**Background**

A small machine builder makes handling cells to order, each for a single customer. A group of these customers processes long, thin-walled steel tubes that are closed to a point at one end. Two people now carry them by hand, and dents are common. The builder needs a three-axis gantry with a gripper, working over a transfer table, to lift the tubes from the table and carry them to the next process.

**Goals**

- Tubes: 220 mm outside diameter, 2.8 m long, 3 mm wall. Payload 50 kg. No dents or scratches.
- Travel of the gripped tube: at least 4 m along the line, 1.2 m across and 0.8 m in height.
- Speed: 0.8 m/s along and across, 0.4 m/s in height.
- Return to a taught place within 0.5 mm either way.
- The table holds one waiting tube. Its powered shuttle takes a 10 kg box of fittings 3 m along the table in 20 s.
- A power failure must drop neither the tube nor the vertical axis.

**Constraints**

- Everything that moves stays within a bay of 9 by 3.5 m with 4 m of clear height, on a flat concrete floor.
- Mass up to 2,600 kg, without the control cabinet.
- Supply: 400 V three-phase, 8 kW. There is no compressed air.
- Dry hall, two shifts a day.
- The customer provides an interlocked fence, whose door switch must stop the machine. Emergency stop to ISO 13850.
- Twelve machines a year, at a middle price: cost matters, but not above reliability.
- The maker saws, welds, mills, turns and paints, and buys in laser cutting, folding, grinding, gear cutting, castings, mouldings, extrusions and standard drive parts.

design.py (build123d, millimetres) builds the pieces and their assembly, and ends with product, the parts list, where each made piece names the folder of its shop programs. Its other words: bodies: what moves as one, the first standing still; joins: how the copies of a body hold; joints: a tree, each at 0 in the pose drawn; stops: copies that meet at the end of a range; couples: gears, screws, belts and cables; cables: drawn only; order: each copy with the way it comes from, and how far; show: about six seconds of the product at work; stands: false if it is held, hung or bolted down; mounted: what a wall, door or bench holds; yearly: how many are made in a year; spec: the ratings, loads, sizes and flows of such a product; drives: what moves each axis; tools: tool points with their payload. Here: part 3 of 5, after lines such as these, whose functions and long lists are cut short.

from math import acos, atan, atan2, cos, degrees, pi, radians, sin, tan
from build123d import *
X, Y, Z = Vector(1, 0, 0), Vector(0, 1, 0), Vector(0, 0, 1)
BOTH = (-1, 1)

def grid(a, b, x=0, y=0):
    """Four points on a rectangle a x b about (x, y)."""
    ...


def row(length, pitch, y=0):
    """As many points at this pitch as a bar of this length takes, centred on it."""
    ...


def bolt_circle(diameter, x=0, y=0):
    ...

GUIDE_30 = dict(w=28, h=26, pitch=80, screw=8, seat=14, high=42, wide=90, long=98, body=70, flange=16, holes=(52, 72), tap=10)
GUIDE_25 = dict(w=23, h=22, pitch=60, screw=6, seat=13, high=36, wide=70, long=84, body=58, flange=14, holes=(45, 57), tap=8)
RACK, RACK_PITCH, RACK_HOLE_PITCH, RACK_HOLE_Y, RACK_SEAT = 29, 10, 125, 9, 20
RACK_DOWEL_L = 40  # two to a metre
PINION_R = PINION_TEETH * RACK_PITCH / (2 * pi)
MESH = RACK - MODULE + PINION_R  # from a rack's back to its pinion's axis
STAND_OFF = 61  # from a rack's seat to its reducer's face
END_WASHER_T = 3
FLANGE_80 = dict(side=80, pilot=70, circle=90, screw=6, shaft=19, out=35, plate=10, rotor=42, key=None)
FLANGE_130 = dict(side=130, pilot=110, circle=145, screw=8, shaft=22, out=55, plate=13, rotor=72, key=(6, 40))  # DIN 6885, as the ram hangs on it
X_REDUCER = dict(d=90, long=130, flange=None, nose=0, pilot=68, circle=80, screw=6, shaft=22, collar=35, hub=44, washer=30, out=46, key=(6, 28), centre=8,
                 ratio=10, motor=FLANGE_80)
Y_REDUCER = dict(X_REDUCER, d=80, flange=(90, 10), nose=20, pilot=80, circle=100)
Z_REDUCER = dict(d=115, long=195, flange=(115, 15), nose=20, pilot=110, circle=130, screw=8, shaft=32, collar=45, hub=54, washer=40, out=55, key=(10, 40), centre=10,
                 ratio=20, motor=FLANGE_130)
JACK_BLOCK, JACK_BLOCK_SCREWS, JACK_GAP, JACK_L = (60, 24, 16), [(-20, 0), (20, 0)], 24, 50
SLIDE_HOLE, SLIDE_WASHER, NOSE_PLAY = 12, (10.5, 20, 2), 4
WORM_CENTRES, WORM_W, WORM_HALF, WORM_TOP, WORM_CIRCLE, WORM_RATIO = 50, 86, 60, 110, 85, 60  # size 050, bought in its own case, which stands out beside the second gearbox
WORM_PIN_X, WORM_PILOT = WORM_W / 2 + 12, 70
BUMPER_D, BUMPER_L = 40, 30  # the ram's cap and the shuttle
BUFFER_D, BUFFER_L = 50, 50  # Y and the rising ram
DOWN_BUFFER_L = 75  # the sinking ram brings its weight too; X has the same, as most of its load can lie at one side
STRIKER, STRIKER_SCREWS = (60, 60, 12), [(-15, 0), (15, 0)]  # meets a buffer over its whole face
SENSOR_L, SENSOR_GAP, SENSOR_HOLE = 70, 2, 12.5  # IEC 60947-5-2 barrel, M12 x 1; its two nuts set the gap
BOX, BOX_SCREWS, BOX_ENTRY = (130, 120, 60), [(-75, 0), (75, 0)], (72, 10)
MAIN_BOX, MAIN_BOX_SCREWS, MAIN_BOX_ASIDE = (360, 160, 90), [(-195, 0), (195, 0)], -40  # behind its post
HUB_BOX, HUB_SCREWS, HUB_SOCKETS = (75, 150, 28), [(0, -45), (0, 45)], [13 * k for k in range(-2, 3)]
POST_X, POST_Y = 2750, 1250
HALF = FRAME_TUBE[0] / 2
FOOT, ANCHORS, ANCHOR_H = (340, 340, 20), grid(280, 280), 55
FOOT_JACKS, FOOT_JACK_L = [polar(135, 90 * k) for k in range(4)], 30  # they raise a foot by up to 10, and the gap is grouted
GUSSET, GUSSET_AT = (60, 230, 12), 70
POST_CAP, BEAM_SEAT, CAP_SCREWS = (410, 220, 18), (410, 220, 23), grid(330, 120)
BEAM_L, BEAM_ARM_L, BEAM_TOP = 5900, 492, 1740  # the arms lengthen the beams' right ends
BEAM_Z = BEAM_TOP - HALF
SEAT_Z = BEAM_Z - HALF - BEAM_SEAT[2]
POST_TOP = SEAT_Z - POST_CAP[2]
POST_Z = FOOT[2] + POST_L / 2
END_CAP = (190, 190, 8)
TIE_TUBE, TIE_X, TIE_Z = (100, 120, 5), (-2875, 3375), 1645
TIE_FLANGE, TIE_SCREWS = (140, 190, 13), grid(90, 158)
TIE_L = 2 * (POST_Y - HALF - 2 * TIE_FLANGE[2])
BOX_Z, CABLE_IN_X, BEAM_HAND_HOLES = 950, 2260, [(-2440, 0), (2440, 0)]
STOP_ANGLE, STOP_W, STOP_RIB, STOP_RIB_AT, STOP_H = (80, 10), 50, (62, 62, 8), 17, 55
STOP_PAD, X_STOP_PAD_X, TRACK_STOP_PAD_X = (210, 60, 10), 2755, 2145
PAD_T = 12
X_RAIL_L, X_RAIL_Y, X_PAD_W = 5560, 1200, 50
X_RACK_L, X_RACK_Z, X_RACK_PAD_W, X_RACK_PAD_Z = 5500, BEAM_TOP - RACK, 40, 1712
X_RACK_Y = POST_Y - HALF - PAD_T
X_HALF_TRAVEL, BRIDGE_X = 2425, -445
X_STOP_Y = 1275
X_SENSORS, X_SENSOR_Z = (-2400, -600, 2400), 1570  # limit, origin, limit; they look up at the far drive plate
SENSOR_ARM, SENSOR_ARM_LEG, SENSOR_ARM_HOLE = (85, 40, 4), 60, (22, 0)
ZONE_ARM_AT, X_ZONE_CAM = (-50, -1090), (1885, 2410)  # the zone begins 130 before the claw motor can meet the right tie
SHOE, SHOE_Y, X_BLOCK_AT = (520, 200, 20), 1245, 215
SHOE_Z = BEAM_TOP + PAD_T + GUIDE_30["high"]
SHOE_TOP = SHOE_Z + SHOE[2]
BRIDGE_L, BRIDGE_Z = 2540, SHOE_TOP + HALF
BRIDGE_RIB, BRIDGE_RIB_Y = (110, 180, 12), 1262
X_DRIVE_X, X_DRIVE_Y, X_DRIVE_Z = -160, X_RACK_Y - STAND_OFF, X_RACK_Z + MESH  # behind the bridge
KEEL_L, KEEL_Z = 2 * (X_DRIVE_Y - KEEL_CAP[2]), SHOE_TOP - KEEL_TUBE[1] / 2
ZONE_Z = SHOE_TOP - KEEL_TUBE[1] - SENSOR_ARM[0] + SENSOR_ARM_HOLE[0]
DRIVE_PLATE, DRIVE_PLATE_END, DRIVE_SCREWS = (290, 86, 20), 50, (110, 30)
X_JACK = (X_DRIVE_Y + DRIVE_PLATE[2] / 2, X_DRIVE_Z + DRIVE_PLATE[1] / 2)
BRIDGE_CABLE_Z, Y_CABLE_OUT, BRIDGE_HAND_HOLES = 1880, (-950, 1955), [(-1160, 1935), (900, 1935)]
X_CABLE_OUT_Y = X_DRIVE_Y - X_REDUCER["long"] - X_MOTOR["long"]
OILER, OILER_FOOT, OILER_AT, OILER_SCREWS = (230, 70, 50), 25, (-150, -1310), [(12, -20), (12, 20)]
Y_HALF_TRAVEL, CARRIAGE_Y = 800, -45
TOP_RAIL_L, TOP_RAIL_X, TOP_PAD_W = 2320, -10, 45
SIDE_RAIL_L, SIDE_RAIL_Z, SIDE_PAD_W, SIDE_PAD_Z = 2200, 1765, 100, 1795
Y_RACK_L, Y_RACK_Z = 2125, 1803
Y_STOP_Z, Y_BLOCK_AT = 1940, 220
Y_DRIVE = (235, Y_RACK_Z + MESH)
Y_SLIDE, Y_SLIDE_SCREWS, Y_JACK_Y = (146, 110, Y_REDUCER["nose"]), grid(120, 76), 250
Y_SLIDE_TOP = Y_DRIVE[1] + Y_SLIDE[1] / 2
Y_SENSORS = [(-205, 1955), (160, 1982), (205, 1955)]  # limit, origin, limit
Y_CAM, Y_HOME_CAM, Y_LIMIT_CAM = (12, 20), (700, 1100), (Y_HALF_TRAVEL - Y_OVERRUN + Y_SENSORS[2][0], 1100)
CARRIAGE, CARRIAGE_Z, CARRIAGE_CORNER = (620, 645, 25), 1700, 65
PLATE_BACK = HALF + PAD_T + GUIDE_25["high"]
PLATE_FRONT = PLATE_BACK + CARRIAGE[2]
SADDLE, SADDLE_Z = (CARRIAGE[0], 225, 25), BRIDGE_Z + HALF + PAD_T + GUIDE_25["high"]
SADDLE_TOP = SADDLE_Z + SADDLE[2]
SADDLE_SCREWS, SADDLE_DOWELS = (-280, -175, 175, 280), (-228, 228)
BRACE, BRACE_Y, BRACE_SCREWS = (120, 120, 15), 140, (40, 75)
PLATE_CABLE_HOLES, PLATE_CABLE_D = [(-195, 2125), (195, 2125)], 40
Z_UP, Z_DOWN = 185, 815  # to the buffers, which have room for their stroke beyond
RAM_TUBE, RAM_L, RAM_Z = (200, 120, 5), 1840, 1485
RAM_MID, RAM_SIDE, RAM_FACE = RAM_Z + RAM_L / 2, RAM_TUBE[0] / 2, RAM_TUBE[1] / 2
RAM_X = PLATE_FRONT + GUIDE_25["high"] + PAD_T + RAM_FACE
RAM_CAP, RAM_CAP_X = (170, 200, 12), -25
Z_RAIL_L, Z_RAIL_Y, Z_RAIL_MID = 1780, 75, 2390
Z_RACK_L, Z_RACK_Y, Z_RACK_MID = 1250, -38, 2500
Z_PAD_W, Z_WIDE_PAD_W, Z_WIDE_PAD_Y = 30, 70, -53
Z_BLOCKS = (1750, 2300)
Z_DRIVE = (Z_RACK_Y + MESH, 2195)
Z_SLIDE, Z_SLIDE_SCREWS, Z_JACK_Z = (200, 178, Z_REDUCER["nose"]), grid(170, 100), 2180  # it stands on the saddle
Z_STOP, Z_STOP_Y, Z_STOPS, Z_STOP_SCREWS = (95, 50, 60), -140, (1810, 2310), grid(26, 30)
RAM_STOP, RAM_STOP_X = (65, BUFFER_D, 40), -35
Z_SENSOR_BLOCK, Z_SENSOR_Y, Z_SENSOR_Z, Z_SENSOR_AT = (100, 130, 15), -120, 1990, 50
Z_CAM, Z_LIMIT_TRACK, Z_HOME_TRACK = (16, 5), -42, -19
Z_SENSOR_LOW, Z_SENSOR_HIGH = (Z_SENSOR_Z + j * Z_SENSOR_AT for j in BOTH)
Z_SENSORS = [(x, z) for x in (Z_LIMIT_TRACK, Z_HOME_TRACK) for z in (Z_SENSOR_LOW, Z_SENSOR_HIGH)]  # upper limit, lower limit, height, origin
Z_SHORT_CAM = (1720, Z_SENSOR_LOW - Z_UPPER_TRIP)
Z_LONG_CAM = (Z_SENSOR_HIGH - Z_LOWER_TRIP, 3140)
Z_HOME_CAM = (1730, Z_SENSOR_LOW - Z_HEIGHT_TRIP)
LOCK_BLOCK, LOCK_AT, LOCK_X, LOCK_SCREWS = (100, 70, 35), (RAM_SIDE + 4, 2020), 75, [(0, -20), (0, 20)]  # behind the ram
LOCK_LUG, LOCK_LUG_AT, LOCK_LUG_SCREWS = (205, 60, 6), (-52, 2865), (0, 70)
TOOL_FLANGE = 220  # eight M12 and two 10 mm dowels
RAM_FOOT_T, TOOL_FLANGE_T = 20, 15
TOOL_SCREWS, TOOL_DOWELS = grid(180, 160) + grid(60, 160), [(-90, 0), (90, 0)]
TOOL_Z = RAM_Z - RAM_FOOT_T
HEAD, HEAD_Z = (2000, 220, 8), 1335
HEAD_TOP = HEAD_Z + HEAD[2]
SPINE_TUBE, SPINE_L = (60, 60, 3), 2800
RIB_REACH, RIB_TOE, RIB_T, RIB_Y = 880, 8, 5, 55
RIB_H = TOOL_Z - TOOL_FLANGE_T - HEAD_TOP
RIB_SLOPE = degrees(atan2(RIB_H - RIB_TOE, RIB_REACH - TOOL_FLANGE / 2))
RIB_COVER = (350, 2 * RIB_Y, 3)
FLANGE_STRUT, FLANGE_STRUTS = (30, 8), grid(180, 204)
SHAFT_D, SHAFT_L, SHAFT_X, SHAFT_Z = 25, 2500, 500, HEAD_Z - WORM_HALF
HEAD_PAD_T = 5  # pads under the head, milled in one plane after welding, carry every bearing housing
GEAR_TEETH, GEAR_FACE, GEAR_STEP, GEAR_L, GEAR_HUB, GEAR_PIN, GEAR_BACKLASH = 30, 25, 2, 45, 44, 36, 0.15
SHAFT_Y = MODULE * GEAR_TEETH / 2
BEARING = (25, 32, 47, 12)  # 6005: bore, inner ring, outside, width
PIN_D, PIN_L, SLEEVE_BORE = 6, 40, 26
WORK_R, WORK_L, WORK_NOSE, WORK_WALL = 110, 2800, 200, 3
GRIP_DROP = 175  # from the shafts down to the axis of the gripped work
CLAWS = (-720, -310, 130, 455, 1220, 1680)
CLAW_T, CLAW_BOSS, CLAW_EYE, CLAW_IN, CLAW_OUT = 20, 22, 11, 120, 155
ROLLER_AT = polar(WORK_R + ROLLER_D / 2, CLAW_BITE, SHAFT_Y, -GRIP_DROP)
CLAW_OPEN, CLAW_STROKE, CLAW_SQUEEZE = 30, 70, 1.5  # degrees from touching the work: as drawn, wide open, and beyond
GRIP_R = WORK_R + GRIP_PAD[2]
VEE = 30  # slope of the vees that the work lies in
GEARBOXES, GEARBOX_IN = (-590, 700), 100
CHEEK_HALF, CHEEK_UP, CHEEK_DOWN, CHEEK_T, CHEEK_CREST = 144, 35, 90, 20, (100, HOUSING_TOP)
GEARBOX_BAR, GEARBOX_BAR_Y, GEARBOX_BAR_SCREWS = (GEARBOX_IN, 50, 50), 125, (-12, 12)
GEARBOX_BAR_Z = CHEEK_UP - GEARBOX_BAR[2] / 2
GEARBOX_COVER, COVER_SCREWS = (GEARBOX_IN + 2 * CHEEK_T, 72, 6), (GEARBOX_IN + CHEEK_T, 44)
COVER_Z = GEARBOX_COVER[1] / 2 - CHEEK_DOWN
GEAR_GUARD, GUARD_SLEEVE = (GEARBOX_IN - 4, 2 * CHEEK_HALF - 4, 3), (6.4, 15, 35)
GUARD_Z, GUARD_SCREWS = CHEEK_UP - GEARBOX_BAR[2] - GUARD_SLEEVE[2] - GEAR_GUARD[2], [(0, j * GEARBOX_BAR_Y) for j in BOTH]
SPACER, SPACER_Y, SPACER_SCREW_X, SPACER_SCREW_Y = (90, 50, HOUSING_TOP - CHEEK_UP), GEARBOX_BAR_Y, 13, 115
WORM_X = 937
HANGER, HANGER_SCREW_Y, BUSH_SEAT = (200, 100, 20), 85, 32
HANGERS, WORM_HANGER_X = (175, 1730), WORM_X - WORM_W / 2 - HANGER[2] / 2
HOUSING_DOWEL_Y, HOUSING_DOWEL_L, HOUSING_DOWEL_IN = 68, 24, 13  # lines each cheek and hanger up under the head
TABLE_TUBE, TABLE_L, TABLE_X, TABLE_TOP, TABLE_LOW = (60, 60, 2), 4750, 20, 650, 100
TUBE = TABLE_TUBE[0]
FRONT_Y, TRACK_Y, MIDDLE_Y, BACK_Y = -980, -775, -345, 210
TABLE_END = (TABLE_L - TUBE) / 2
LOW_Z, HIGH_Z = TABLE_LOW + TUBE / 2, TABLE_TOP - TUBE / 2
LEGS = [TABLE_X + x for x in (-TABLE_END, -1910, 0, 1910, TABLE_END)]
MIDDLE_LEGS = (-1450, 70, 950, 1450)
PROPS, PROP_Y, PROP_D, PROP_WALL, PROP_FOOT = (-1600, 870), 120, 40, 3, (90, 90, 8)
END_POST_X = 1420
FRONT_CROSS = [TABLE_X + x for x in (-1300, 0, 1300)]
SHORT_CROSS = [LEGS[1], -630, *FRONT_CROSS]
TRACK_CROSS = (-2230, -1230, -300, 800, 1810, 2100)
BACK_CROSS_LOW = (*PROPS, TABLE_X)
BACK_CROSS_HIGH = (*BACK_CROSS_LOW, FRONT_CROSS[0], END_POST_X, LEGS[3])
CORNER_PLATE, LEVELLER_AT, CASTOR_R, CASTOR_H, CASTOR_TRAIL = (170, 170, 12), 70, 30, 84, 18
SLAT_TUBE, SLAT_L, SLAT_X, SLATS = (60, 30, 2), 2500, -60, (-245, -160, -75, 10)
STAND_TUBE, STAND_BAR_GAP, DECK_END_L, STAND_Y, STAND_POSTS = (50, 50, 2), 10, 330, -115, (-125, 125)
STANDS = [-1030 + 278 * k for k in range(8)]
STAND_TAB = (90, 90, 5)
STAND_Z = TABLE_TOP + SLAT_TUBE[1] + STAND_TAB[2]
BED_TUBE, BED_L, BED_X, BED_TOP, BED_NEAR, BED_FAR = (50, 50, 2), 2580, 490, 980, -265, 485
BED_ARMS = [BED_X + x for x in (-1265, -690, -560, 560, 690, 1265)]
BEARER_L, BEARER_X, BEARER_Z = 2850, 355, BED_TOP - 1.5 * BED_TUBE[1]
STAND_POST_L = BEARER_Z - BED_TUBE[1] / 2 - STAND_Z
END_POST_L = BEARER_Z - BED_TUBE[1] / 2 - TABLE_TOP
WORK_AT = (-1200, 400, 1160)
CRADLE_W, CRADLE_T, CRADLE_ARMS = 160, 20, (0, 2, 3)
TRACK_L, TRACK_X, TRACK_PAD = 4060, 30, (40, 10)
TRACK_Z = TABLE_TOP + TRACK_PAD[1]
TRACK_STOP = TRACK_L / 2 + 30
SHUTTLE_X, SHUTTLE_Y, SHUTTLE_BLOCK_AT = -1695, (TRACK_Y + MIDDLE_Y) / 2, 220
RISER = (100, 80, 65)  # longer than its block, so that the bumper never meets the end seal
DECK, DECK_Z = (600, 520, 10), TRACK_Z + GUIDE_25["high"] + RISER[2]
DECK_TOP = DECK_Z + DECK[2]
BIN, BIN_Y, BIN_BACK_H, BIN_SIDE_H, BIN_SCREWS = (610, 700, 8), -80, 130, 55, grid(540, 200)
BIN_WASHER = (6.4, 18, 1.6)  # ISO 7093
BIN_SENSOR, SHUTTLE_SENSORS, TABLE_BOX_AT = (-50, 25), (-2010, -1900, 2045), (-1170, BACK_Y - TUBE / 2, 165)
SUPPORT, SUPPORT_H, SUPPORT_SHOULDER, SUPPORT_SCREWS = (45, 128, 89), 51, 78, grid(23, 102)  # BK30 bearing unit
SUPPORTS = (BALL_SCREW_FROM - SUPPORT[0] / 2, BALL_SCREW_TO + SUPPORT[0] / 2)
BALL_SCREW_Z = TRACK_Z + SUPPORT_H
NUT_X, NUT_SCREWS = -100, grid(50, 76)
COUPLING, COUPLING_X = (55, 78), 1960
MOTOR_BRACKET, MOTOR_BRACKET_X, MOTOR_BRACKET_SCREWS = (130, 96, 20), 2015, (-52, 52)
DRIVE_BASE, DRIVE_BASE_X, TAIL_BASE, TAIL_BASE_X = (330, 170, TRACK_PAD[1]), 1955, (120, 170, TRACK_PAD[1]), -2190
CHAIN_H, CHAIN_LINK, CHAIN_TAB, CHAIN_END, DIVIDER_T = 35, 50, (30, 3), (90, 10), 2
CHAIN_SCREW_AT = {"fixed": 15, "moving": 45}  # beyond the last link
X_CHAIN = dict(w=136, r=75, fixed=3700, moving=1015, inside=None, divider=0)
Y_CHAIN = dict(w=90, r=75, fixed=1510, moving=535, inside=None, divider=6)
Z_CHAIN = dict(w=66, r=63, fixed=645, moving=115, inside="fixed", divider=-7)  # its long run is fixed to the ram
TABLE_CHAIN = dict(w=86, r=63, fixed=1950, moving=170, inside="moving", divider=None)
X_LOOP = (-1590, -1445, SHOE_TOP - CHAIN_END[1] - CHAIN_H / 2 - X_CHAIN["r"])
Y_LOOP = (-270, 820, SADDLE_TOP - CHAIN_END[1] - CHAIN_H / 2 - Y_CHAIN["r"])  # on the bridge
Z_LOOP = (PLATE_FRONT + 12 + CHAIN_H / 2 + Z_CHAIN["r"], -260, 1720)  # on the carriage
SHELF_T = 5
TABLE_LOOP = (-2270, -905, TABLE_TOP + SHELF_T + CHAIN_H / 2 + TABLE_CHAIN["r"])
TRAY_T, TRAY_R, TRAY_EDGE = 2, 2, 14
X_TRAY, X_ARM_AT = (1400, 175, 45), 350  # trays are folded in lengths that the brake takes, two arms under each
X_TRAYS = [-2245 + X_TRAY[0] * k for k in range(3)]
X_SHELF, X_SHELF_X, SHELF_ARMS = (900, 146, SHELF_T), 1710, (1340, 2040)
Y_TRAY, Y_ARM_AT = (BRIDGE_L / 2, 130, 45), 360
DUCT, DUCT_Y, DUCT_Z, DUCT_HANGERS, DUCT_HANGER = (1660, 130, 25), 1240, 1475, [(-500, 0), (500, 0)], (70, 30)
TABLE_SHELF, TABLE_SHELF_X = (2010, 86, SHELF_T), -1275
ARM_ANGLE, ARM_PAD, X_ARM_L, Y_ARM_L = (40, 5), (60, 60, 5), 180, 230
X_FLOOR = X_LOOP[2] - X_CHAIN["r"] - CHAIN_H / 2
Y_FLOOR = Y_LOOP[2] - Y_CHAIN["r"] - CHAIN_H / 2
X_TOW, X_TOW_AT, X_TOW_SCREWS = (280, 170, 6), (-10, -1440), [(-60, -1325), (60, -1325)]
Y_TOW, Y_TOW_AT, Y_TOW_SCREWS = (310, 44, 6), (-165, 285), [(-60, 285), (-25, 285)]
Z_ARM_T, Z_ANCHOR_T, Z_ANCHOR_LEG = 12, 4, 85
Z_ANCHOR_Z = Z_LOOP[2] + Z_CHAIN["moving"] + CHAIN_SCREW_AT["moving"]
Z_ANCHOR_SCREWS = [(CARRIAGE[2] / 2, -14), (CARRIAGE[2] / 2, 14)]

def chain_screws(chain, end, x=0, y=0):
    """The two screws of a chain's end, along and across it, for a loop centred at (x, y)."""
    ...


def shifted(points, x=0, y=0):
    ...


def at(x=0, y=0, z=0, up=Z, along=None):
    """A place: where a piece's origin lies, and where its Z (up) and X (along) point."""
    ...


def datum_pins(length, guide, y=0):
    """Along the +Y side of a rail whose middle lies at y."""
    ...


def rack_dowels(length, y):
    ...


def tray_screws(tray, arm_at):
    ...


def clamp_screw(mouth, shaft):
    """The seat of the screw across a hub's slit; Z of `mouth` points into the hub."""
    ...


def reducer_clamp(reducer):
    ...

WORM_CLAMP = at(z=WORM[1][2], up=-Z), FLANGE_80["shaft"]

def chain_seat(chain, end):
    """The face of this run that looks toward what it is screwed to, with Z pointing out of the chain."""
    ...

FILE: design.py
def make_workpiece():
    barrel = WORK_L - WORK_NOSE
    with BuildPart() as piece:
        with BuildSketch():
            Polygon((0, WORK_R), (0, WORK_R - WORK_WALL), (barrel, WORK_R - WORK_WALL), (WORK_L - 8, 0), (WORK_L, 0), (WORK_L, 2), (barrel, WORK_R), align=None)
        revolve(axis=Axis.X)
    return piece.part


# ================================================================ where the copies lie
def on(face, points):
    return [face * Pos(*point) for point in points]


def on_each(faces, points, z=0):
    return [face * Pos(x, y, z) for face in faces for x, y in points]


def under_each(faces, points, z=0):
    return [face * at(x, y, z, -Z) for face in faces for x, y in points]


def both_faces(plates, points, thickness):
    return [face * at(x, y, z, way) for face in plates for x, y in points for z, way in ((0, -Z), (thickness, Z))]


def rail_screws(rails, guide, length):
    return on_each(rails, row(length, guide["pitch"]), guide["seat"])


def rail_pins(rails, guide, length):
    return on_each(rails, datum_pins(length, guide), 1 - PAD_T)


def rack_screws(racks, length):
    return on_each(racks, row(length, RACK_HOLE_PITCH, RACK_HOLE_Y), RACK_SEAT)


def dowels_in(racks, length):
    return on_each(racks, rack_dowels(length, RACK_HOLE_Y), RACK - RACK_DOWEL_L)


def drive_at(rack, along):
    """The face of the reducer whose pinion stands so far along this rack."""
    return rack * at(along, MESH, STAND_OFF, -Z, -X)


def pinion_at(rack, along):
    """The same place, turned as far as the pinion has rolled from the rack's centre."""
    return rack * Pos(along, MESH, STAND_OFF) * Rot(0, 0, -90 - degrees(along / PINION_R)) * Rot(180, 0, 0)


def pad_at(centre, angle):
    """A pad that meets the work, whose axis is the Z of `centre`, at this angle."""
    return centre * Rot(0, 0, angle) * at(GRIP_R, up=-X)


SIDES = [Location(), Rot(0, 0, 180)]  # near, far
CORNERS = [Pos(i * POST_X, j * POST_Y) for i in BOTH for j in BOTH]
BRIDGE = Pos(BRIDGE_X, 0, 0)
CARR = BRIDGE * Pos(0, CARRIAGE_Y, 0)
RAM = CARR * Pos(RAM_X, 0, 0)
SHUTTLE = Pos(SHUTTLE_X, SHUTTLE_Y, 0)
PLATE = CARR * at(PLATE_BACK, up=X)  # the carriage plate's back: (y, height above the floor)
SHAFTS = [RAM * Pos(0, j * SHAFT_Y, SHAFT_Z) * Rot(j * CLAW_OPEN, 0, 0) for j in BOTH]
WORM_BOX = RAM * Pos(WORM_X, -SHAFT_Y, SHAFT_Z)
STOPS = [side * at(i * (X_HALF_TRAVEL + SHOE[0] / 2 + STRIKER[2] + DOWN_BUFFER_L), -X_STOP_Y, BEAM_TOP + STOP_PAD[2], along=X * i) for side in SIDES for i in BOTH]
STOPS += [BRIDGE * at(HALF, j * (Y_HALF_TRAVEL + CARRIAGE[0] / 2 + STRIKER[2] + BUFFER_L), Y_STOP_Z, X, Y * j) for j in BOTH]
STOPS += [at(TRACK_X + i * TRACK_STOP, y, TABLE_TOP + STOP_PAD[2], along=X * i) for y in (TRACK_Y, MIDDLE_Y) for i in BOTH]
# The tips of the jack screws: X1, X2, Y, Z
JACKS = [BRIDGE * at(-HALF - JACK_BLOCK[1] / 2, j * X_JACK[0], X_JACK[1], along=Y) for j in BOTH]
JACKS += [CARR * at(PLATE_FRONT + JACK_BLOCK[1] / 2, Y_JACK_Y, Y_SLIDE_TOP, along=-Y), CARR * at(PLATE_BACK - JACK_BLOCK[1] / 2, Z_DRIVE[0] + Z_SLIDE[0] / 2, Z_JACK_Z, Y)]

places = {}

# frame
places["Foot plate"] = CORNERS
places["Post"] = [corner * at(z=POST_Z, up=Y, along=Z) for corner in CORNERS[1:2]]
places["Cable post"] = [corner * at(z=POST_Z, up=Y, along=Z) for corner in CORNERS[2:] + CORNERS[:1]]
places["Foot gusset"] = [corner * Rot(0, 0, 90 * k) * at(HALF, j * GUSSET_AT + GUSSET[2] / 2, FOOT[2], -Y) for corner in CORNERS for k in range(4) for j in BOTH]
places["Post cap"] = on_each(CORNERS, [(0, 0)], POST_TOP)
places["Levelling screw"] = on_each(CORNERS, FOOT_JACKS, FOOT_JACK_L)
places["Anchor"] = on_each(CORNERS, ANCHORS)
places["Anchor washer"] = on_each(CORNERS, ANCHORS, FOOT[2])
places["Anchor nut"] = on_each(CORNERS, ANCHORS, FOOT[2] + 3)
places["Beam"] = [side * at(0, -POST_Y, BEAM_Z) for side in SIDES]
places["Beam seat"] = [side * at(i * POST_X, -POST_Y, SEAT_Z) for side in SIDES for i in BOTH]
places["Beam screw"] = under_each(places["Post cap"], CAP_SCREWS)
places["End cap"] = [beam * at(i * BEAM_L / 2, up=X * i) for beam in places["Beam"] for i in BOTH]
places["Beam arm"] = [at(BEAM_L / 2 + END_CAP[2] + BEAM_ARM_L / 2, j * POST_Y, BEAM_Z) for j in BOTH]
places["Arm cap"] = [arm * at(BEAM_ARM_L / 2, up=X) for arm in places["Beam arm"]]
places["Tie"] = [at(x, 0, TIE_Z, along=Y) for x in TIE_X]
places["Tie flange"] = [at(x, j * TIE_L / 2, TIE_Z, Y * j) for x in TIE_X for j in BOTH]
places["Tie pad"] = [at(x, j * (POST_Y - HALF), TIE_Z, -Y * j) for j in BOTH for x in TIE_X]
places["Tie screw"] = under_each(places["Tie flange"], TIE_SCREWS)
places["Stop pad"] = [side * at(i * X_STOP_PAD_X, -X_STOP_Y, BEAM_TOP) for side in SIDES for i in BOTH]
places["Stop pad"] += [at(TRACK_X + i * TRACK_STOP_PAD_X, y, TABLE_TOP) for y in (TRACK_Y, MIDDLE_Y) for i in BOTH]
places["End stop"] = [stop * at(y=STOP_W / 2, along=-Y) for stop in STOPS]
places["Stop rib"] = [stop * at(STOP_ANGLE[1], j * STOP_RIB_AT + STOP_RIB[2] / 2, STOP_ANGLE[1], -Y) for stop in STOPS for j in BOTH]
BOX_HOLES = [post * at(BOX_Z - POST_Z, 0, HALF) for post in places["Cable post"]]
places["Terminal box"], places["Stop box"] = [BOX_HOLES[0] * at(y=MAIN_BOX_ASIDE)], BOX_HOLES[1:]
places["Stop button"] = on_each(places["Stop box"], [(0, 0)], BOX[2])

# X axis
places["X rail pad"] = [side * at(0, -X_RAIL_Y, BEAM_TOP) for side in SIDES]
places["X rail"] = [pad * at(z=PAD_T) for pad in places["X rail pad"]]
places["X rail screw"] = rail_screws(places["X rail"], GUIDE_30, X_RAIL_L)
places["X rail pin"] = rail_pins(places["X rail"], GUIDE_30, X_RAIL_L)
places["X block"] = [BRIDGE * side * at(i * X_BLOCK_AT, -X_RAIL_Y, BEAM_TOP + PAD_T) for side in SIDES for i in BOTH]
places["X block screw"] = on_each(places["X block"], grid(*GUIDE_30["holes"]), GUIDE_30["high"] + SHOE[2])
places["X rack pad"] = [side * at(0, HALF - POST_Y, X_RACK_PAD_Z, Y, -X) for side in SIDES]
places["X rack"] = [side * at(0, -X_RACK_Y, X_RACK_Z, Y, -X) for side in SIDES]
places["X rack screw"] = rack_screws(places["X rack"], X_RACK_L)
places["X rack dowel"] = dowels_in(places["X rack"], X_RACK_L)
places["X zone cam"] = [at(sum(X_ZONE_CAM) / 2, HALF - POST_Y, ZONE_Z, Y)]

# bridge
places["Bridge tube"] = [BRIDGE * at(z=BRIDGE_Z, along=Y)]
places["Bridge cap"] = [BRIDGE * side * at(0, -BRIDGE_L / 2, BRIDGE_Z, -Y) for side in SIDES]
places["Keel"] = [BRIDGE * at(z=KEEL_Z, along=Y)]
places["Keel cap"] = [BRIDGE * side * at(0, -KEEL_L / 2, KEEL_Z, -Y) for side in SIDES]
places["Bridge shoe"] = [BRIDGE * side * at(0, -SHOE_Y, SHOE_Z) for side in SIDES]
places["Bridge rib"] = [BRIDGE * at(i * HALF, j * BRIDGE_RIB_Y + i * BRIDGE_RIB[2] / 2, SHOE_TOP, -Y * i, X * i) for j in BOTH for i in BOTH]
places["Drive plate"] = [BRIDGE * at(X_DRIVE_X, j * (X_DRIVE_Y + DRIVE_PLATE[2]), X_DRIVE_Z, -Y * j) for j in BOTH]
places["Drive plate screw"] = under_each(places["Drive plate"], grid(*DRIVE_SCREWS, -X_DRIVE_X))
places["Lubricator"] = [BRIDGE * at(*OILER_AT, SHOE_TOP)]
places["Lubricator screw"] = on_each(places["Lubricator"], OILER_SCREWS, OILER_FOOT)

# Y axis
places["Top pad"] = [BRIDGE * at(TOP_RAIL_X, 0, BRIDGE_Z + HALF, along=Y)]
places["Top rail"] = [places["Top pad"][0] * at(z=PAD_T)]
places["Top rail screw"] = rail_screws(places["Top rail"], GUIDE_25, TOP_RAIL_L)
places["Top rail pin"] = rail_pins(places["Top rail"], GUIDE_25, TOP_RAIL_L)
places["Side pad"] = [BRIDGE * at(HALF, 0, SIDE_PAD_Z, X)]
places["Side rail"] = [BRIDGE * at(HALF + PAD_T, 0, SIDE_RAIL_Z, X)]
places["Side rail screw"] = rail_screws(places["Side rail"], GUIDE_25, SIDE_RAIL_L)
places["Side rail pin"] = rail_pins(places["Side rail"], GUIDE_25, SIDE_RAIL_L)
places["Top block"] = on(places["Top rail"][0], [(CARRIAGE_Y + j * Y_BLOCK_AT, 0) for j in BOTH])
places["Side block"] = on(places["Side rail"][0], [(CARRIAGE_Y + j * Y_BLOCK_AT, 0) for j in BOTH])
places["Y block screw"] = on_each(places["Top block"] + places["Side block"], grid(*GUIDE_25["holes"]), GUIDE_25["high"] + CARRIAGE[2])
places["Y rack"] = [BRIDGE * at(HALF + PAD_T, 0, Y_RACK_Z, X)]
places["Y rack screw"] = rack_screws(places["Y rack"], Y_RACK_L)
places["Y rack dowel"] = dowels_in(places["Y rack"], Y_RACK_L)
places["Y home cam"] = [BRIDGE * at(HALF, sum(Y_HOME_CAM) / 2, Y_SENSORS[1][1], X)]
places["Y limit cam"] = [BRIDGE * at(HALF, j * sum(Y_LIMIT_CAM) / 2, Y_SENSORS[0][1], X) for j in BOTH]

# carriage
places["Carriage plate"] = [PLATE * at(y=CARRIAGE_Z)]
places["Saddle plate"] = [CARR * at(PLATE_BACK, 0, SADDLE_Z, along=Y)]
places["Saddle screw"] = on_each([PLATE], [(y, SADDLE_Z + SADDLE[2] / 2) for y in SADDLE_SCREWS], CARRIAGE[2])
places["Saddle dowel"] = on_each([PLATE], [(y, SADDLE_Z + SADDLE[2] / 2) for y in SADDLE_DOWELS], -14)
places["Saddle brace"] = [CARR * at(PLATE_BACK, j * BRACE_Y - BRACE[2] / 2, SADDLE_TOP, Y, -X) for j in BOTH]
places["Brace screw"] = under_each(places["Saddle plate"], [(j * BRACE_Y, back) for j in BOTH for back in BRACE_SCREWS])
places["Brace screw"] += on_each([PLATE], [(j * BRACE_Y, SADDLE_TOP + up) for j in BOTH for up in BRACE_SCREWS], CARRIAGE[2])
places["Z stop"] = [CARR * at(PLATE_FRONT, Z_STOP_Y, z) for z in Z_STOPS]
places["Z stop screw"] = under_each(on(PLATE, [(Z_STOP_Y, z) for z in Z_STOPS]), Z_STOP_SCREWS, 11)
places["Lock block"] = [CARR * at(PLATE_FRONT, *LOCK_AT, Y)]
places["Lock block screw"] = under_each(on(PLATE, [(LOCK_AT[0] + LOCK_BLOCK[2] / 2, LOCK_AT[1])]), LOCK_SCREWS, 11)
places["Lock plunger"] = places["Lock pin"] = on_each(places["Lock block"], [(LOCK_X, 0)], LOCK_BLOCK[2])
places["Z sensor block"] = [CARR * at(PLATE_FRONT, Z_SENSOR_Y, Z_SENSOR_Z, -Y)]
places["Sensor block screw"] = under_each([PLATE], [(Z_SENSOR_Y - Z_SENSOR_BLOCK[2] / 2, z) for z in (Z_SENSOR_LOW, Z_SENSOR_HIGH)])
places["Sensor hub"] = [CARR * at(TOP_RAIL_X, 0, SADDLE_TOP)]
places["Hub screw"] = on_each(places["Sensor hub"], HUB_SCREWS, HUB_BOX[2])

# Z axis and ram
places["Ram tube"] = [RAM * at(z=RAM_MID, up=-X, along=Z)]
places["Ram cap"] = [RAM * at(z=RAM_Z + RAM_L)]
places["Ram foot"] = [RAM * at(z=TOOL_Z)]
places["Eye bolt"] = [places["Ram cap"][0] * at(z=RAM_CAP[2])]
places["Z rack pad"] = [RAM * at(-RAM_FACE, Z_WIDE_PAD_Y, Z_RAIL_MID, -X, Z)]
places["Z rail pad"] = [RAM * at(-RAM_FACE, Z_RAIL_Y, Z_RAIL_MID, -X, Z)]
places["Z rail"] = [RAM * at(-RAM_FACE - PAD_T, j * Z_RAIL_Y, Z_RAIL_MID, -X, Z) for j in BOTH]
places["Z rail screw"] = rail_screws(places["Z rail"], GUIDE_25, Z_RAIL_L)
places["Z rail pin"] = rail_pins(places["Z rail"][:1], GUIDE_25, Z_RAIL_L)
places["Z block"] = on_each(places["Z rail"], [(z - Z_RAIL_MID, 0) for z in Z_BLOCKS])

places["Z block screw"] = on_each(places["Z block"], grid(*GUIDE_25["holes"]), GUIDE_25["high"] + CARRIAGE[2])
places["Z rack"] = [RAM * at(-RAM_FACE - PAD_T, Z_RACK_Y, Z_RACK_MID, -X, Z)]
places["Z rack screw"] = rack_screws(places["Z rack"], Z_RACK_L)
places["Z rack dowel"] = dowels_in(places["Z rack"], Z_RACK_L)
places["Ram stop"] = [RAM * at(RAM_STOP_X, -RAM_SIDE, z - way * (gap + Z_STOP[2] / 2), Z * way, -Y)
                      for z, gap, way in zip(Z_STOPS, (Z_UP + BUFFER_L, Z_DOWN + DOWN_BUFFER_L), (1, -1))]
places["Z long cam"] = [RAM * at(Z_LIMIT_TRACK, -RAM_SIDE, sum(Z_LONG_CAM) / 2, -Y, Z)]
places["Z short cam"] = [RAM * at(Z_LIMIT_TRACK, -RAM_SIDE, sum(Z_SHORT_CAM) / 2, -Y, Z)]
places["Z home cam"] = [RAM * at(Z_HOME_TRACK, -RAM_SIDE, sum(Z_HOME_CAM) / 2, -Y, Z)]
places["Lock lug"] = [RAM * at(RAM_FACE, *LOCK_LUG_AT, X)]
places["Lug screw"] = on_each(places["Lock lug"], [(y, 0) for y in LOCK_LUG_SCREWS], LOCK_LUG[2])
places["X buffer"], places["Bumper"], places["Shuttle bumper"] = (
    [stop * at(z=STOP_H, up=-X) for stop in stops] for stops in (STOPS[:4], STOPS[4:6], STOPS[6:]))
places["Striker"] = [BRIDGE * side * at(i * SHOE[0] / 2, -X_STOP_Y, SHOE_Z + SHOE[2] / 2, X * i) for side in SIDES for i in BOTH]
places["Striker"] += [PLATE * at(j * CARRIAGE[0] / 2, Y_STOP_Z, CARRIAGE[2] / 2, X * j) for j in BOTH]
places["Striker screw"] = on_each(places["Striker"], STRIKER_SCREWS, STRIKER[2] - 7)
places["Z up buffer"], places["Z down buffer"] = (on(stop, [(-Z_STOP_Y - RAM_SIDE, 0)]) for stop in places["Ram stop"])
places["Z bumper"] = under_each(places["Ram cap"], [(-RAM_FACE - BUMPER_D / 2 - 5, -Z_RAIL_Y)])

# gripper
places["Tool flange"] = [RAM * at(z=TOOL_Z - TOOL_FLANGE_T)]
places["Tool screw"] = under_each(places["Tool flange"], TOOL_SCREWS)
places["Tool dowel"] = on_each(places["Tool flange"], TOOL_DOWELS, 1)
places["Head plate"] = [RAM * at(z=HEAD_Z)]
places["Head rib"] = [RAM * side * at(0, RIB_T - RIB_Y, HEAD_TOP, -Y) for side in SIDES]
places["Flange strut"] = [RAM * at(x, y - FLANGE_STRUT[1] / 2, HEAD_TOP + RIB_H / 2, Y, Z) for x, y in FLANGE_STRUTS]
places["Rib cover"] = [RAM * side * at(TOOL_FLANGE / 2, 0, HEAD_TOP + RIB_H) * Rot(0, RIB_SLOPE, 0) * at(RIB_COVER[0] / 2 + 5) for side in SIDES]
places["Spine"] = [RAM * at((SPINE_L - HEAD[0]) / 2, 0, HEAD_TOP + SPINE_TUBE[1] / 2)]
places["Spine plug"] = [places["Spine"][0] * at(i * SPINE_L / 2, up=X * i) for i in BOTH]
places["Spine tab"] = [RAM * at(HANGERS[1], 0, HEAD_Z - HEAD_PAD_T)]
places["Hanger pad"] = [RAM * at(x, 0, HEAD_Z - HEAD_PAD_T) for x in (HANGERS[0], WORM_HANGER_X)]
places["Gearbox pad"] = [RAM * at(x, 0, HEAD_Z - HEAD_PAD_T) for x in GEARBOXES]
places["Hanger"] = [RAM * at(x - HANGER[2] / 2, 0, SHAFT_Z, X) for x in HANGERS]
places["Worm hanger"] = [RAM * at(WORM_HANGER_X - HANGER[2] / 2, 0, SHAFT_Z, X)]
places["Shaft bush"] = on_each(places["Hanger"], [(j * SHAFT_Y, 0) for j in BOTH])
places["Gearbox cheek"] = [RAM * at(x) * side * at(-GEARBOX_IN / 2 - CHEEK_T, 0, SHAFT_Z, X) for x in GEARBOXES for side in SIDES]
HOUSING_TOPS = [housing * at(0, WORM_HALF, HANGER[2] / 2, Y) for name in ("Hanger", "Worm hanger", "Gearbox cheek") for housing in places[name]]
places["Hanger screw"] = on_each(HOUSING_TOPS, [(j * HANGER_SCREW_Y, 0) for j in BOTH], HEAD[2])
places["Housing dowel"] = on_each(HOUSING_TOPS, [(HOUSING_DOWEL_Y, 0)], -HOUSING_DOWEL_IN)
places["Gearbox bar"] = [RAM * at(x) * side * at(0, GEARBOX_BAR_Y, SHAFT_Z + GEARBOX_BAR_Z) for x in GEARBOXES for side in SIDES]
places["Gearbox cover"] = [RAM * at(x) * side * at(0, CHEEK_HALF, SHAFT_Z + COVER_Z, Y) for x in GEARBOXES for side in SIDES]
places["Gearbox spacer"] = [RAM * at(x) * side * at(0, SPACER_Y, SHAFT_Z + CHEEK_UP) for x in GEARBOXES for side in SIDES]
places["Cheek screw"] = under_each(places["Gearbox cheek"], [(j * GEARBOX_BAR_Y, GEARBOX_BAR_Z + z) for j in BOTH for z in GEARBOX_BAR_SCREWS])
places["Cover screw"] = on_each(places["Gearbox cover"], grid(*COVER_SCREWS), GEARBOX_COVER[2])
places["Gear guard"] = [RAM * at(x, 0, SHAFT_Z + GUARD_Z) for x in GEARBOXES]
places["Guard sleeve"] = on_each(places["Gear guard"], GUARD_SCREWS, GEAR_GUARD[2])
places["Guard screw"] = under_each(places["Gear guard"], GUARD_SCREWS)
places["Gearbox screw"] = on_each([RAM * at(x) for x in GEARBOXES], grid(2 * SPACER_SCREW_X, 2 * SPACER_SCREW_Y), HEAD_TOP)
places["Bearing outer ring"] = [RAM * at(x + i * (GEARBOX_IN / 2 + BEARING[3]), j * SHAFT_Y, SHAFT_Z, -X * i) for x in GEARBOXES for i in BOTH for j in BOTH]
places["Bearing inner ring"] = places["Bearing outer ring"]
places["Claw shaft"] = [shaft * at(SHAFT_X) for shaft in SHAFTS]
places["Claw"] = [shaft * at(x) * side * at(-CLAW_T / 2, up=X) for x in CLAWS for shaft, side in zip(SHAFTS, SIDES)]
places["Roller stud"] = places["Roller"] = on_each(places["Claw"], [ROLLER_AT], CLAW_T)
places["Claw pin"] = [claw * at(PIN_L / 2, 0, CLAW_T / 2, -X) for claw in places["Claw"]]
places["Claw gear"] = [shaft * at(x - GEARBOX_IN / 2, up=X) for x in GEARBOXES for shaft in SHAFTS]
places["Gear sleeve"] = [gear * at(z=GEAR_L) for gear in places["Claw gear"]]
places["Gear pin"] = [gear * at(-j * PIN_L / 2, 0, GEAR_PIN, X * j) for gear, j in zip(places["Claw gear"], 2 * BOTH)]
places["Gear pin"] += [SHAFTS[0] * at(WORM_X + WORM_PIN_X, PIN_L / 2, 0, -Y)]
places["Vee pad"] = [pad_at(cheek * at(0, -GRIP_DROP, CHEEK_T / 2), 90 + j * VEE) for cheek in places["Gearbox cheek"] for j in BOTH]
places["Worm reducer"] = [WORM_BOX]
places["Worm wheel"] = [SHAFTS[0] * at(WORM_X)]
places["Worm"] = [WORM_BOX * at(y=-WORM_CENTRES)]
places["Worm reducer screw"] = under_each(places["Worm hanger"], bolt_circle(WORM_CIRCLE, -SHAFT_Y))

# drives
MESHES = [(places["X rack"][0], -BRIDGE_X - X_DRIVE_X), (places["X rack"][1], BRIDGE_X + X_DRIVE_X), (places["Y rack"][0], CARRIAGE_Y + Y_DRIVE[0])]
Z_MESH = (places["Z rack"][0], Z_DRIVE[1] - Z_RACK_MID)
*X_FACES, Y_FACE, Z_FACE = (drive_at(*mesh) for mesh in (*MESHES, Z_MESH))
SHUTTLE_FACE = at(MOTOR_BRACKET_X, SHUTTLE_Y, BALL_SCREW_Z, -X, Z)
places["Pinion"] = [pinion_at(*mesh) for mesh in MESHES]
places["End washer"] = on_each(places["Pinion"], [(0, 0)], X_REDUCER["out"] + 1)
places["Pinion screw"] = on_each(places["End washer"], [(0, 0)], END_WASHER_T)
places["Reducer"] = places["Reducer input"] = [*X_FACES, SHUTTLE_FACE]
places["Reducer output"] = [*places["Pinion"][:2], SHUTTLE_FACE]
places["Reducer screw"] = on_each(places["Reducer"], bolt_circle(X_REDUCER["circle"]), DRIVE_PLATE[2])
places["Y reducer"] = places["Y reducer input"] = [Y_FACE]
places["Y reducer output"] = places["Pinion"][2:]
places["Y slide"] = [PLATE * at(*Y_DRIVE, CARRIAGE[2])]
places["Y reducer screw"] = under_each(places["Y slide"], bolt_circle(Y_REDUCER["circle"]), Y_REDUCER["screw"] + 1)
places["Z pinion"] = places["Z reducer output"] = [pinion_at(*Z_MESH)]
places["Z end washer"] = on_each(places["Z pinion"], [(0, 0)], Z_REDUCER["out"] + 1)
places["Z pinion screw"] = on_each(places["Z end washer"], [(0, 0)], END_WASHER_T)
places["Z reducer"] = places["Z reducer input"] = [Z_FACE]
places["Z slide"] = [PLATE * at(*Z_DRIVE, 0, -Z, -X)]
places["Z reducer screw"] = under_each(places["Z slide"], bolt_circle(Z_REDUCER["circle"]), Z_REDUCER["screw"] + 1)
places["Slide washer"] = on_each(places["Y slide"], Y_SLIDE_SCREWS, Y_SLIDE[2]) + on_each(places["Z slide"], Z_SLIDE_SCREWS, Z_SLIDE[2])
places["Slide screw"] = on_each(places["Slide washer"], [(0, 0)], SLIDE_WASHER[2])
places["Jack screw"] = on_each(JACKS, [(0, 0)], JACK_L)
places["Jack block"] = on_each(JACKS[:3], [(0, 0)], JACK_GAP + JACK_BLOCK[2] / 2)
places["Jack block screw"] = on_each([block * at(up=Y) for block in places["Jack block"]], JACK_BLOCK_SCREWS, JACK_BLOCK[1] / 2)
places["Jack nut"] = on_each(places["Jack block"], [(0, 0)], JACK_BLOCK[2] / 2) + [places["Saddle brace"][1] * at(JACK_BLOCK[1] / 2, Z_JACK_Z - SADDLE_TOP, BRACE[2])]
places["X motor"] = places["X rotor"] = places["X encoder"] = on_each(X_FACES, [(0, 0)], -X_REDUCER["long"])
places["Motor"] = places["Rotor"] = places["Encoder"] = on_each([Y_FACE, SHUTTLE_FACE], [(0, 0)], -Y_REDUCER["long"])
places["Z motor"] = places["Z rotor"] = places["Z brake"] = places["Z encoder"] = [Z_FACE * at(z=-Z_REDUCER["long"])]
places["Claw motor"] = places["Claw rotor"] = places["Claw brake"] = places["Claw encoder"] = [places["Worm"][0] * at(z=WORM_TOP, up=-Z, along=-Y)]
places["Motor screw"] = under_each(places["X motor"] + places["Motor"] + places["Claw motor"], bolt_circle(FLANGE_80["circle"]), -FLANGE_80["plate"])
places["Z motor screw"] = under_each(places["Z motor"], bolt_circle(FLANGE_130["circle"]), -FLANGE_130["plate"])
places["Clamp screw"] = [face * clamp_screw(*reducer_clamp(X_REDUCER)) for face in (*X_FACES, Y_FACE, SHUTTLE_FACE)]
places["Clamp screw"] += [Z_FACE * clamp_screw(*reducer_clamp(Z_REDUCER)), places["Worm"][0] * clamp_screw(*WORM_CLAMP)]

# table
TABLE_Y, LEVELS = (FRONT_Y + BACK_Y) / 2, (LOW_Z, HIGH_Z)
places["Table side"] = [at(TABLE_X, TABLE_Y, z) * side * at(y=FRONT_Y - TABLE_Y) for z in LEVELS for side in SIDES]
places["Table end"] = [at(TABLE_X + i * TABLE_END, TABLE_Y, z, along=Y * i) for z in LEVELS for i in BOTH]
places["Table runner"] = [at(TABLE_X, MIDDLE_Y, LOW_Z)]
places["Track runner"] = [at(TABLE_X, y, HIGH_Z) for y in (TRACK_Y, MIDDLE_Y)]
places["Table leg"] = [at(x, y, (LOW_Z + HIGH_Z) / 2, Y, Z) for y, xs in ((FRONT_Y, LEGS), (BACK_Y, LEGS), (MIDDLE_Y, MIDDLE_LEGS)) for x in xs]
places["Front cross tube"] = [at(x, (FRONT_Y + MIDDLE_Y) / 2, LOW_Z, along=Y) for x in FRONT_CROSS]
places["Back cross tube"] = [at(x, (MIDDLE_Y + BACK_Y) / 2, z, along=Y) for z, xs in zip(LEVELS, (BACK_CROSS_LOW, BACK_CROSS_HIGH)) for x in xs]
places["Track cross tube"] = [at(x, SHUTTLE_Y, HIGH_Z, along=Y) for x in TRACK_CROSS]
places["Short cross tube"] = [at(x, (FRONT_Y + TRACK_Y) / 2, HIGH_Z, along=Y) for x in SHORT_CROSS]
places["Corner plate"] = [at(x, y, TABLE_LOW - CORNER_PLATE[2]) * Rot(0, 0, turn)
                          for y, turns in ((FRONT_Y, (0, 90, 0)), (BACK_Y, (270, 180, 270)), (MIDDLE_Y, (270, 180, 270)))
                          for x, turn in zip((LEGS[0], LEGS[-1], TABLE_X), turns)]
places["Leveller"] = on_each(places["Corner plate"], [(LEVELLER_AT, LEVELLER_AT)], CORNER_PLATE[2] - TABLE_LOW)
places["Leveller nut"] = under_each(places["Corner plate"], [(LEVELLER_AT, LEVELLER_AT)])
places["Castor"] = places["Corner plate"][:-1]
places["Castor wheel"] = [castor * at(CASTOR_TRAIL, 0, CASTOR_R - CASTOR_H, Y) for castor in places["Castor"]]
places["Column foot"] = [at(x, PROP_Y, TABLE_LOW + TUBE) for x in PROPS]
places["Deck column"] = [foot * at(z=PROP_FOOT[2]) for foot in places["Column foot"]]
places["Deck slat"] = [at(SLAT_X, y, TABLE_TOP + SLAT_TUBE[1] / 2) for y in SLATS]
places["Stand tab"] = [at(x, STAND_Y + y, STAND_Z - STAND_TAB[2]) for x in STANDS for y in STAND_POSTS]
places["Deck end"] = [at(SLAT_X + i * (SLAT_L + STAND_TUBE[0]) / 2, STAND_Y, TABLE_TOP + STAND_TUBE[1] / 2, along=Y) for i in BOTH]
places["Stand post"] = [at(x, STAND_Y + y, STAND_Z + STAND_POST_L / 2, Y, Z) for x in STANDS for y in STAND_POSTS]
places["Stand bar"] = [at(x, STAND_Y, STAND_Z + STAND_BAR_GAP + STAND_TUBE[1] / 2, along=Y) for x in STANDS]
places["Stand strut"] = [at(x, STAND_Y, STAND_Z + (STAND_POST_L + STAND_BAR_GAP + STAND_TUBE[1]) / 2, Y, Z) for x in STANDS]
places["Bearer tie"] = [at(x, STAND_Y, BEARER_Z, along=Y) for x in (*STANDS, END_POST_X)]
places["End post"] = [at(END_POST_X, STAND_Y, TABLE_TOP + END_POST_L / 2, Y, Z)]
places["Bed rail"] = [at(BED_X, BED_FAR - BED_TUBE[0] / 2, BEARER_Z + BED_TUBE[1])]
places["Bed bearer"] = [at(BEARER_X, STAND_Y + y, BEARER_Z) for y in STAND_POSTS]
places["Bed arm"] = [at(x, (BED_NEAR + BED_FAR - BED_TUBE[0]) / 2, BEARER_Z + BED_TUBE[1], along=Y) for x in BED_ARMS]
places["Cradle"] = [at(BED_ARMS[k] - CRADLE_T / 2, WORK_AT[1], BED_TOP, X) for k in CRADLE_ARMS]
places["Cradle pad"] = [pad_at(cradle * at(0, WORK_AT[2] - BED_TOP, CRADLE_T / 2), 270 + j * VEE) for cradle in places["Cradle"] for j in BOTH]
places["Bed plug"] = [rail * at(i * BED_L / 2, up=X * i) for rail in places["Bed rail"] for i in BOTH]
places["Workpiece"] = [at(*WORK_AT)]
places["Box plate"] = [at(*TABLE_BOX_AT, -Y)]
places["Table box"] = [places["Box plate"][0] * at(z=8)]
places["Box screw"] = on_each(places["Terminal box"], MAIN_BOX_SCREWS, 4) + on_each(places["Stop box"] + places["Table box"], BOX_SCREWS, 4)

# shuttle
places["Track pad"] = [at(TRACK_X, y, TABLE_TOP) for y in (TRACK_Y, MIDDLE_Y)]
places["Track rail"] = [pad * at(z=TRACK_PAD[1]) for pad in places["Track pad"]]
places["Track screw"] = rail_screws(places["Track rail"], GUIDE_25, TRACK_L)
places["Track block"] = on_each(places["Track rail"], [(SHUTTLE_X - TRACK_X + i * SHUTTLE_BLOCK_AT, 0) for i in BOTH])
places["Shuttle riser"] = [block * at(z=GUIDE_25["high"]) for block in places["Track block"]]
places["Riser screw"] = on_each(places["Shuttle riser"], grid(*GUIDE_25["holes"]), RISER[2] + DECK[2])
places["Shuttle deck"] = [SHUTTLE * at(z=DECK_Z)]
places["Bin floor"] = [SHUTTLE * at(z=DECK_TOP)]
places["Bin back"] = [SHUTTLE * at(0, BIN_Y + BIN[1] / 2, DECK_TOP + BIN[2], -Y)]
places["Bin side"] = [SHUTTLE * at(x, BIN_Y, DECK_TOP + BIN[2], X) for x in (-BIN[0] / 2, BIN[0] / 2 - BIN[2])]
places["Bin washer"] = on_each(places["Bin floor"], BIN_SCREWS, BIN[2])
places["Bin screw"] = on_each(places["Bin washer"], [(0, 0)], BIN_WASHER[2])
places["Drive base"] = [at(DRIVE_BASE_X, SHUTTLE_Y, TABLE_TOP)]
places["Tail base"] = [at(TAIL_BASE_X, SHUTTLE_Y, TABLE_TOP)]
places["Ball screw"] = [at(0, SHUTTLE_Y, BALL_SCREW_Z, X)]
places["Ball nut"] = [SHUTTLE * at(NUT_X, 0, BALL_SCREW_Z)]
places["Ball nut screw"] = on_each([SHUTTLE], shifted(NUT_SCREWS, NUT_X), DECK_TOP)
places["Screw support"] = [at(x, SHUTTLE_Y, TRACK_Z) for x in SUPPORTS]
places["Support ring"] = [at(x, SHUTTLE_Y, BALL_SCREW_Z, X) for x in SUPPORTS]
places["Support screw"] = on_each(places["Screw support"], SUPPORT_SCREWS, SUPPORT_SHOULDER)
places["Coupling"] = [SHUTTLE_FACE * at(z=MOTOR_BRACKET_X - COUPLING_X)]
places["Motor bracket"] = [at(MOTOR_BRACKET_X - MOTOR_BRACKET[2], SHUTTLE_Y, BALL_SCREW_Z, X)]
places["Bracket screw"] = [at(MOTOR_BRACKET_X - MOTOR_BRACKET[2] / 2, SHUTTLE_Y + y, TABLE_TOP, -Z) for y in MOTOR_BRACKET_SCREWS]

# sensors
places["Sensor arm"] = [at(x, POST_Y - HALF - SENSOR_ARM[0], X_SENSOR_Z, along=Y) for x in X_SENSORS]
places["Sensor arm"] += [at(x, TRACK_Y + TUBE / 2 + SENSOR_ARM[0], TABLE_TOP - TUBE, along=-Y) for x in SHUTTLE_SENSORS]
places["Light sensor"] = under_each(places["Sensor arm"], [SENSOR_ARM_HOLE], 25) + [places["Bin side"][0] * at(*BIN_SENSOR, 16, -Z)]
places["Proximity sensor"] = [CARR * at(HALF + Y_CAM[1] + SENSOR_GAP, y, z, X) for y, z in Y_SENSORS]
places["Proximity sensor"] += [RAM * at(x, -RAM_SIDE - Z_CAM[1] - SENSOR_GAP, z, -Y) for x, z in Z_SENSORS]
places["Proximity sensor"] += [BRIDGE * at(ZONE_ARM_AT[0], HALF + Y_CAM[1] + SENSOR_GAP - POST_Y, ZONE_Z, Y)]
places["Light sensor nut"] = both_faces(places["Sensor arm"], [SENSOR_ARM_HOLE], SENSOR_ARM[2]) + both_faces(places["Bin side"][:1], [BIN_SENSOR], BIN[2])
places["Sensor arm"] += [BRIDGE * at(*ZONE_ARM_AT, ZONE_Z - SENSOR_ARM_HOLE[0], Y, Z)]
places["Sensor nut"] = both_faces([PLATE], Y_SENSORS, CARRIAGE[2])
places["Sensor nut"] += both_faces(places["Z sensor block"], shifted(Z_SENSORS, RAM_X - PLATE_FRONT, -Z_SENSOR_Z), Z_SENSOR_BLOCK[2])
places["Sensor nut"] += both_faces(places["Sensor arm"][6:], [SENSOR_ARM_HOLE], SENSOR_ARM[2])

# trays and chains
places["X tray"] = [at(x, X_LOOP[1], X_FLOOR - TRAY_T) for x in X_TRAYS]
places["X tray arm"] = [at(x + i * X_ARM_AT - ARM_ANGLE[0] / 2, -POST_Y - HALF - ARM_PAD[2], X_FLOOR - TRAY_T, X, -Y) for x in X_TRAYS for i in BOTH]
places["X shelf"] = [at(X_SHELF_X, X_LOOP[1], X_FLOOR - SHELF_T)]

places["Shelf arm"] = [at(x, -POST_Y - HALF - ARM_PAD[2], X_FLOOR - SHELF_T, X, -Y) for x in SHELF_ARMS]
places["Y tray"] = [BRIDGE * at(Y_LOOP[0], j * Y_TRAY[0] / 2, Y_FLOOR - TRAY_T, along=-Y) for j in BOTH]
places["Y tray arm"] = [BRIDGE * at(-HALF - ARM_PAD[2], j * Y_TRAY[0] / 2 + k * Y_ARM_AT + ARM_ANGLE[0] / 2, Y_FLOOR - TRAY_T, -Y, -X)
                        for j in BOTH for k in BOTH]
places["Arm pad"] = [arm * at(0, ARM_ANGLE[0] / 2, ARM_ANGLE[0] / 2, -X) for name in ("X tray arm", "Shelf arm", "Y tray arm") for arm in places[name]]
places["Duct"] = [at(i * DUCT[0] / 2, DUCT_Y, DUCT_Z) for i in BOTH]
places["Duct hanger"] = on_each(places["Duct"], DUCT_HANGERS, TRAY_T)
places["Duct screw"] = under_each(places["Duct"], DUCT_HANGERS)
places["Tray screw"] = on_each(places["X tray"], tray_screws(X_TRAY, X_ARM_AT), TRAY_T) + on_each(places["Y tray"], tray_screws(Y_TRAY, Y_ARM_AT), TRAY_T)
places["Table shelf"] = [at(TABLE_SHELF_X, TABLE_LOOP[1], TABLE_TOP)]
places["X tow plate"] = [BRIDGE * at(0, X_TOW_AT[1], SHOE_TOP)]
places["Y tow plate"] = [CARR * at(*Y_TOW_AT, SADDLE_TOP)]
places["Z tow arm"] = [RAM * at(0, -RAM_SIDE, Z_LOOP[2] + Z_CHAIN["fixed"] + CHAIN_SCREW_AT["fixed"] - Z_ARM_T / 2)]
places["Z chain anchor"] = [CARR * at(PLATE_BACK, -CARRIAGE[0] / 2 - Z_ANCHOR_T, Z_ANCHOR_Z, Y)]
places["Tow screw"] = (on_each([BRIDGE], X_TOW_SCREWS, SHOE_TOP + X_TOW[2]) + on_each([CARR], Y_TOW_SCREWS, SADDLE_TOP + Y_TOW[2])
                       + under_each(places["Z chain anchor"], Z_ANCHOR_SCREWS))
CHAINS = {"X chain": X_CHAIN, "Y chain": Y_CHAIN, "Z chain": Z_CHAIN, "Table chain": TABLE_CHAIN}
places["X chain"] = [at(*X_LOOP)]
places["Y chain"] = [BRIDGE * at(*Y_LOOP, along=-Y)]
places["Z chain"] = [CARR * at(*Z_LOOP, X, Z)]
places["Table chain"] = [at(*TABLE_LOOP)]
for name, chain in CHAINS.items():
    places[f"{name} end"] = [places[name][0] * chain_seat(chain, "moving")]
places["Chain screw"] = [screw for name, chain in CHAINS.items()
                         for screw in under_each([places[name][0] * chain_seat(chain, "fixed")], chain_screws(chain, "fixed"), -CHAIN_TAB[1])]
places["Chain end screw"] = [screw for (name, chain), grip in zip(CHAINS.items(), (X_TOW[2], Y_TOW[2], Z_ANCHOR_T))
                             for screw in on_each(places[f"{name} end"], chain_screws(chain, "moving"), CHAIN_END[1] + grip)]
places["Deck tow screw"] = under_each(places["Table chain end"], chain_screws(TABLE_CHAIN, "moving"))
places["Chain nut"] = under_each(places["Y tray"][:1], chain_screws(Y_CHAIN, "fixed", -Y_LOOP[1] - Y_TRAY[0] / 2))
places["Grommet"] = [at(CABLE_IN_X, -POST_Y - HALF, X_FLOOR + CHAIN_H / 2, -Y), BRIDGE * at(-HALF, *Y_CABLE_OUT, -X),
                     *[BRIDGE * at(-HALF, j * X_CABLE_OUT_Y, BRIDGE_CABLE_Z, -X) for j in BOTH]]
places["Cap grommet"] = places["Bridge cap"][:1]
places["Post grommet"] = BOX_HOLES[::2] + [at(i * POST_X, -POST_Y, BEAM_Z - HALF, -Z) for i in BOTH]
places["Hand hole plug"] = under_each(places["Beam"], BEAM_HAND_HOLES, -HALF) + [BRIDGE * at(-HALF, y, z, -X) for y, z in BRIDGE_HAND_HOLES]
places["Plate grommet"] = on_each([PLATE], PLATE_CABLE_HOLES, CARRIAGE[2])
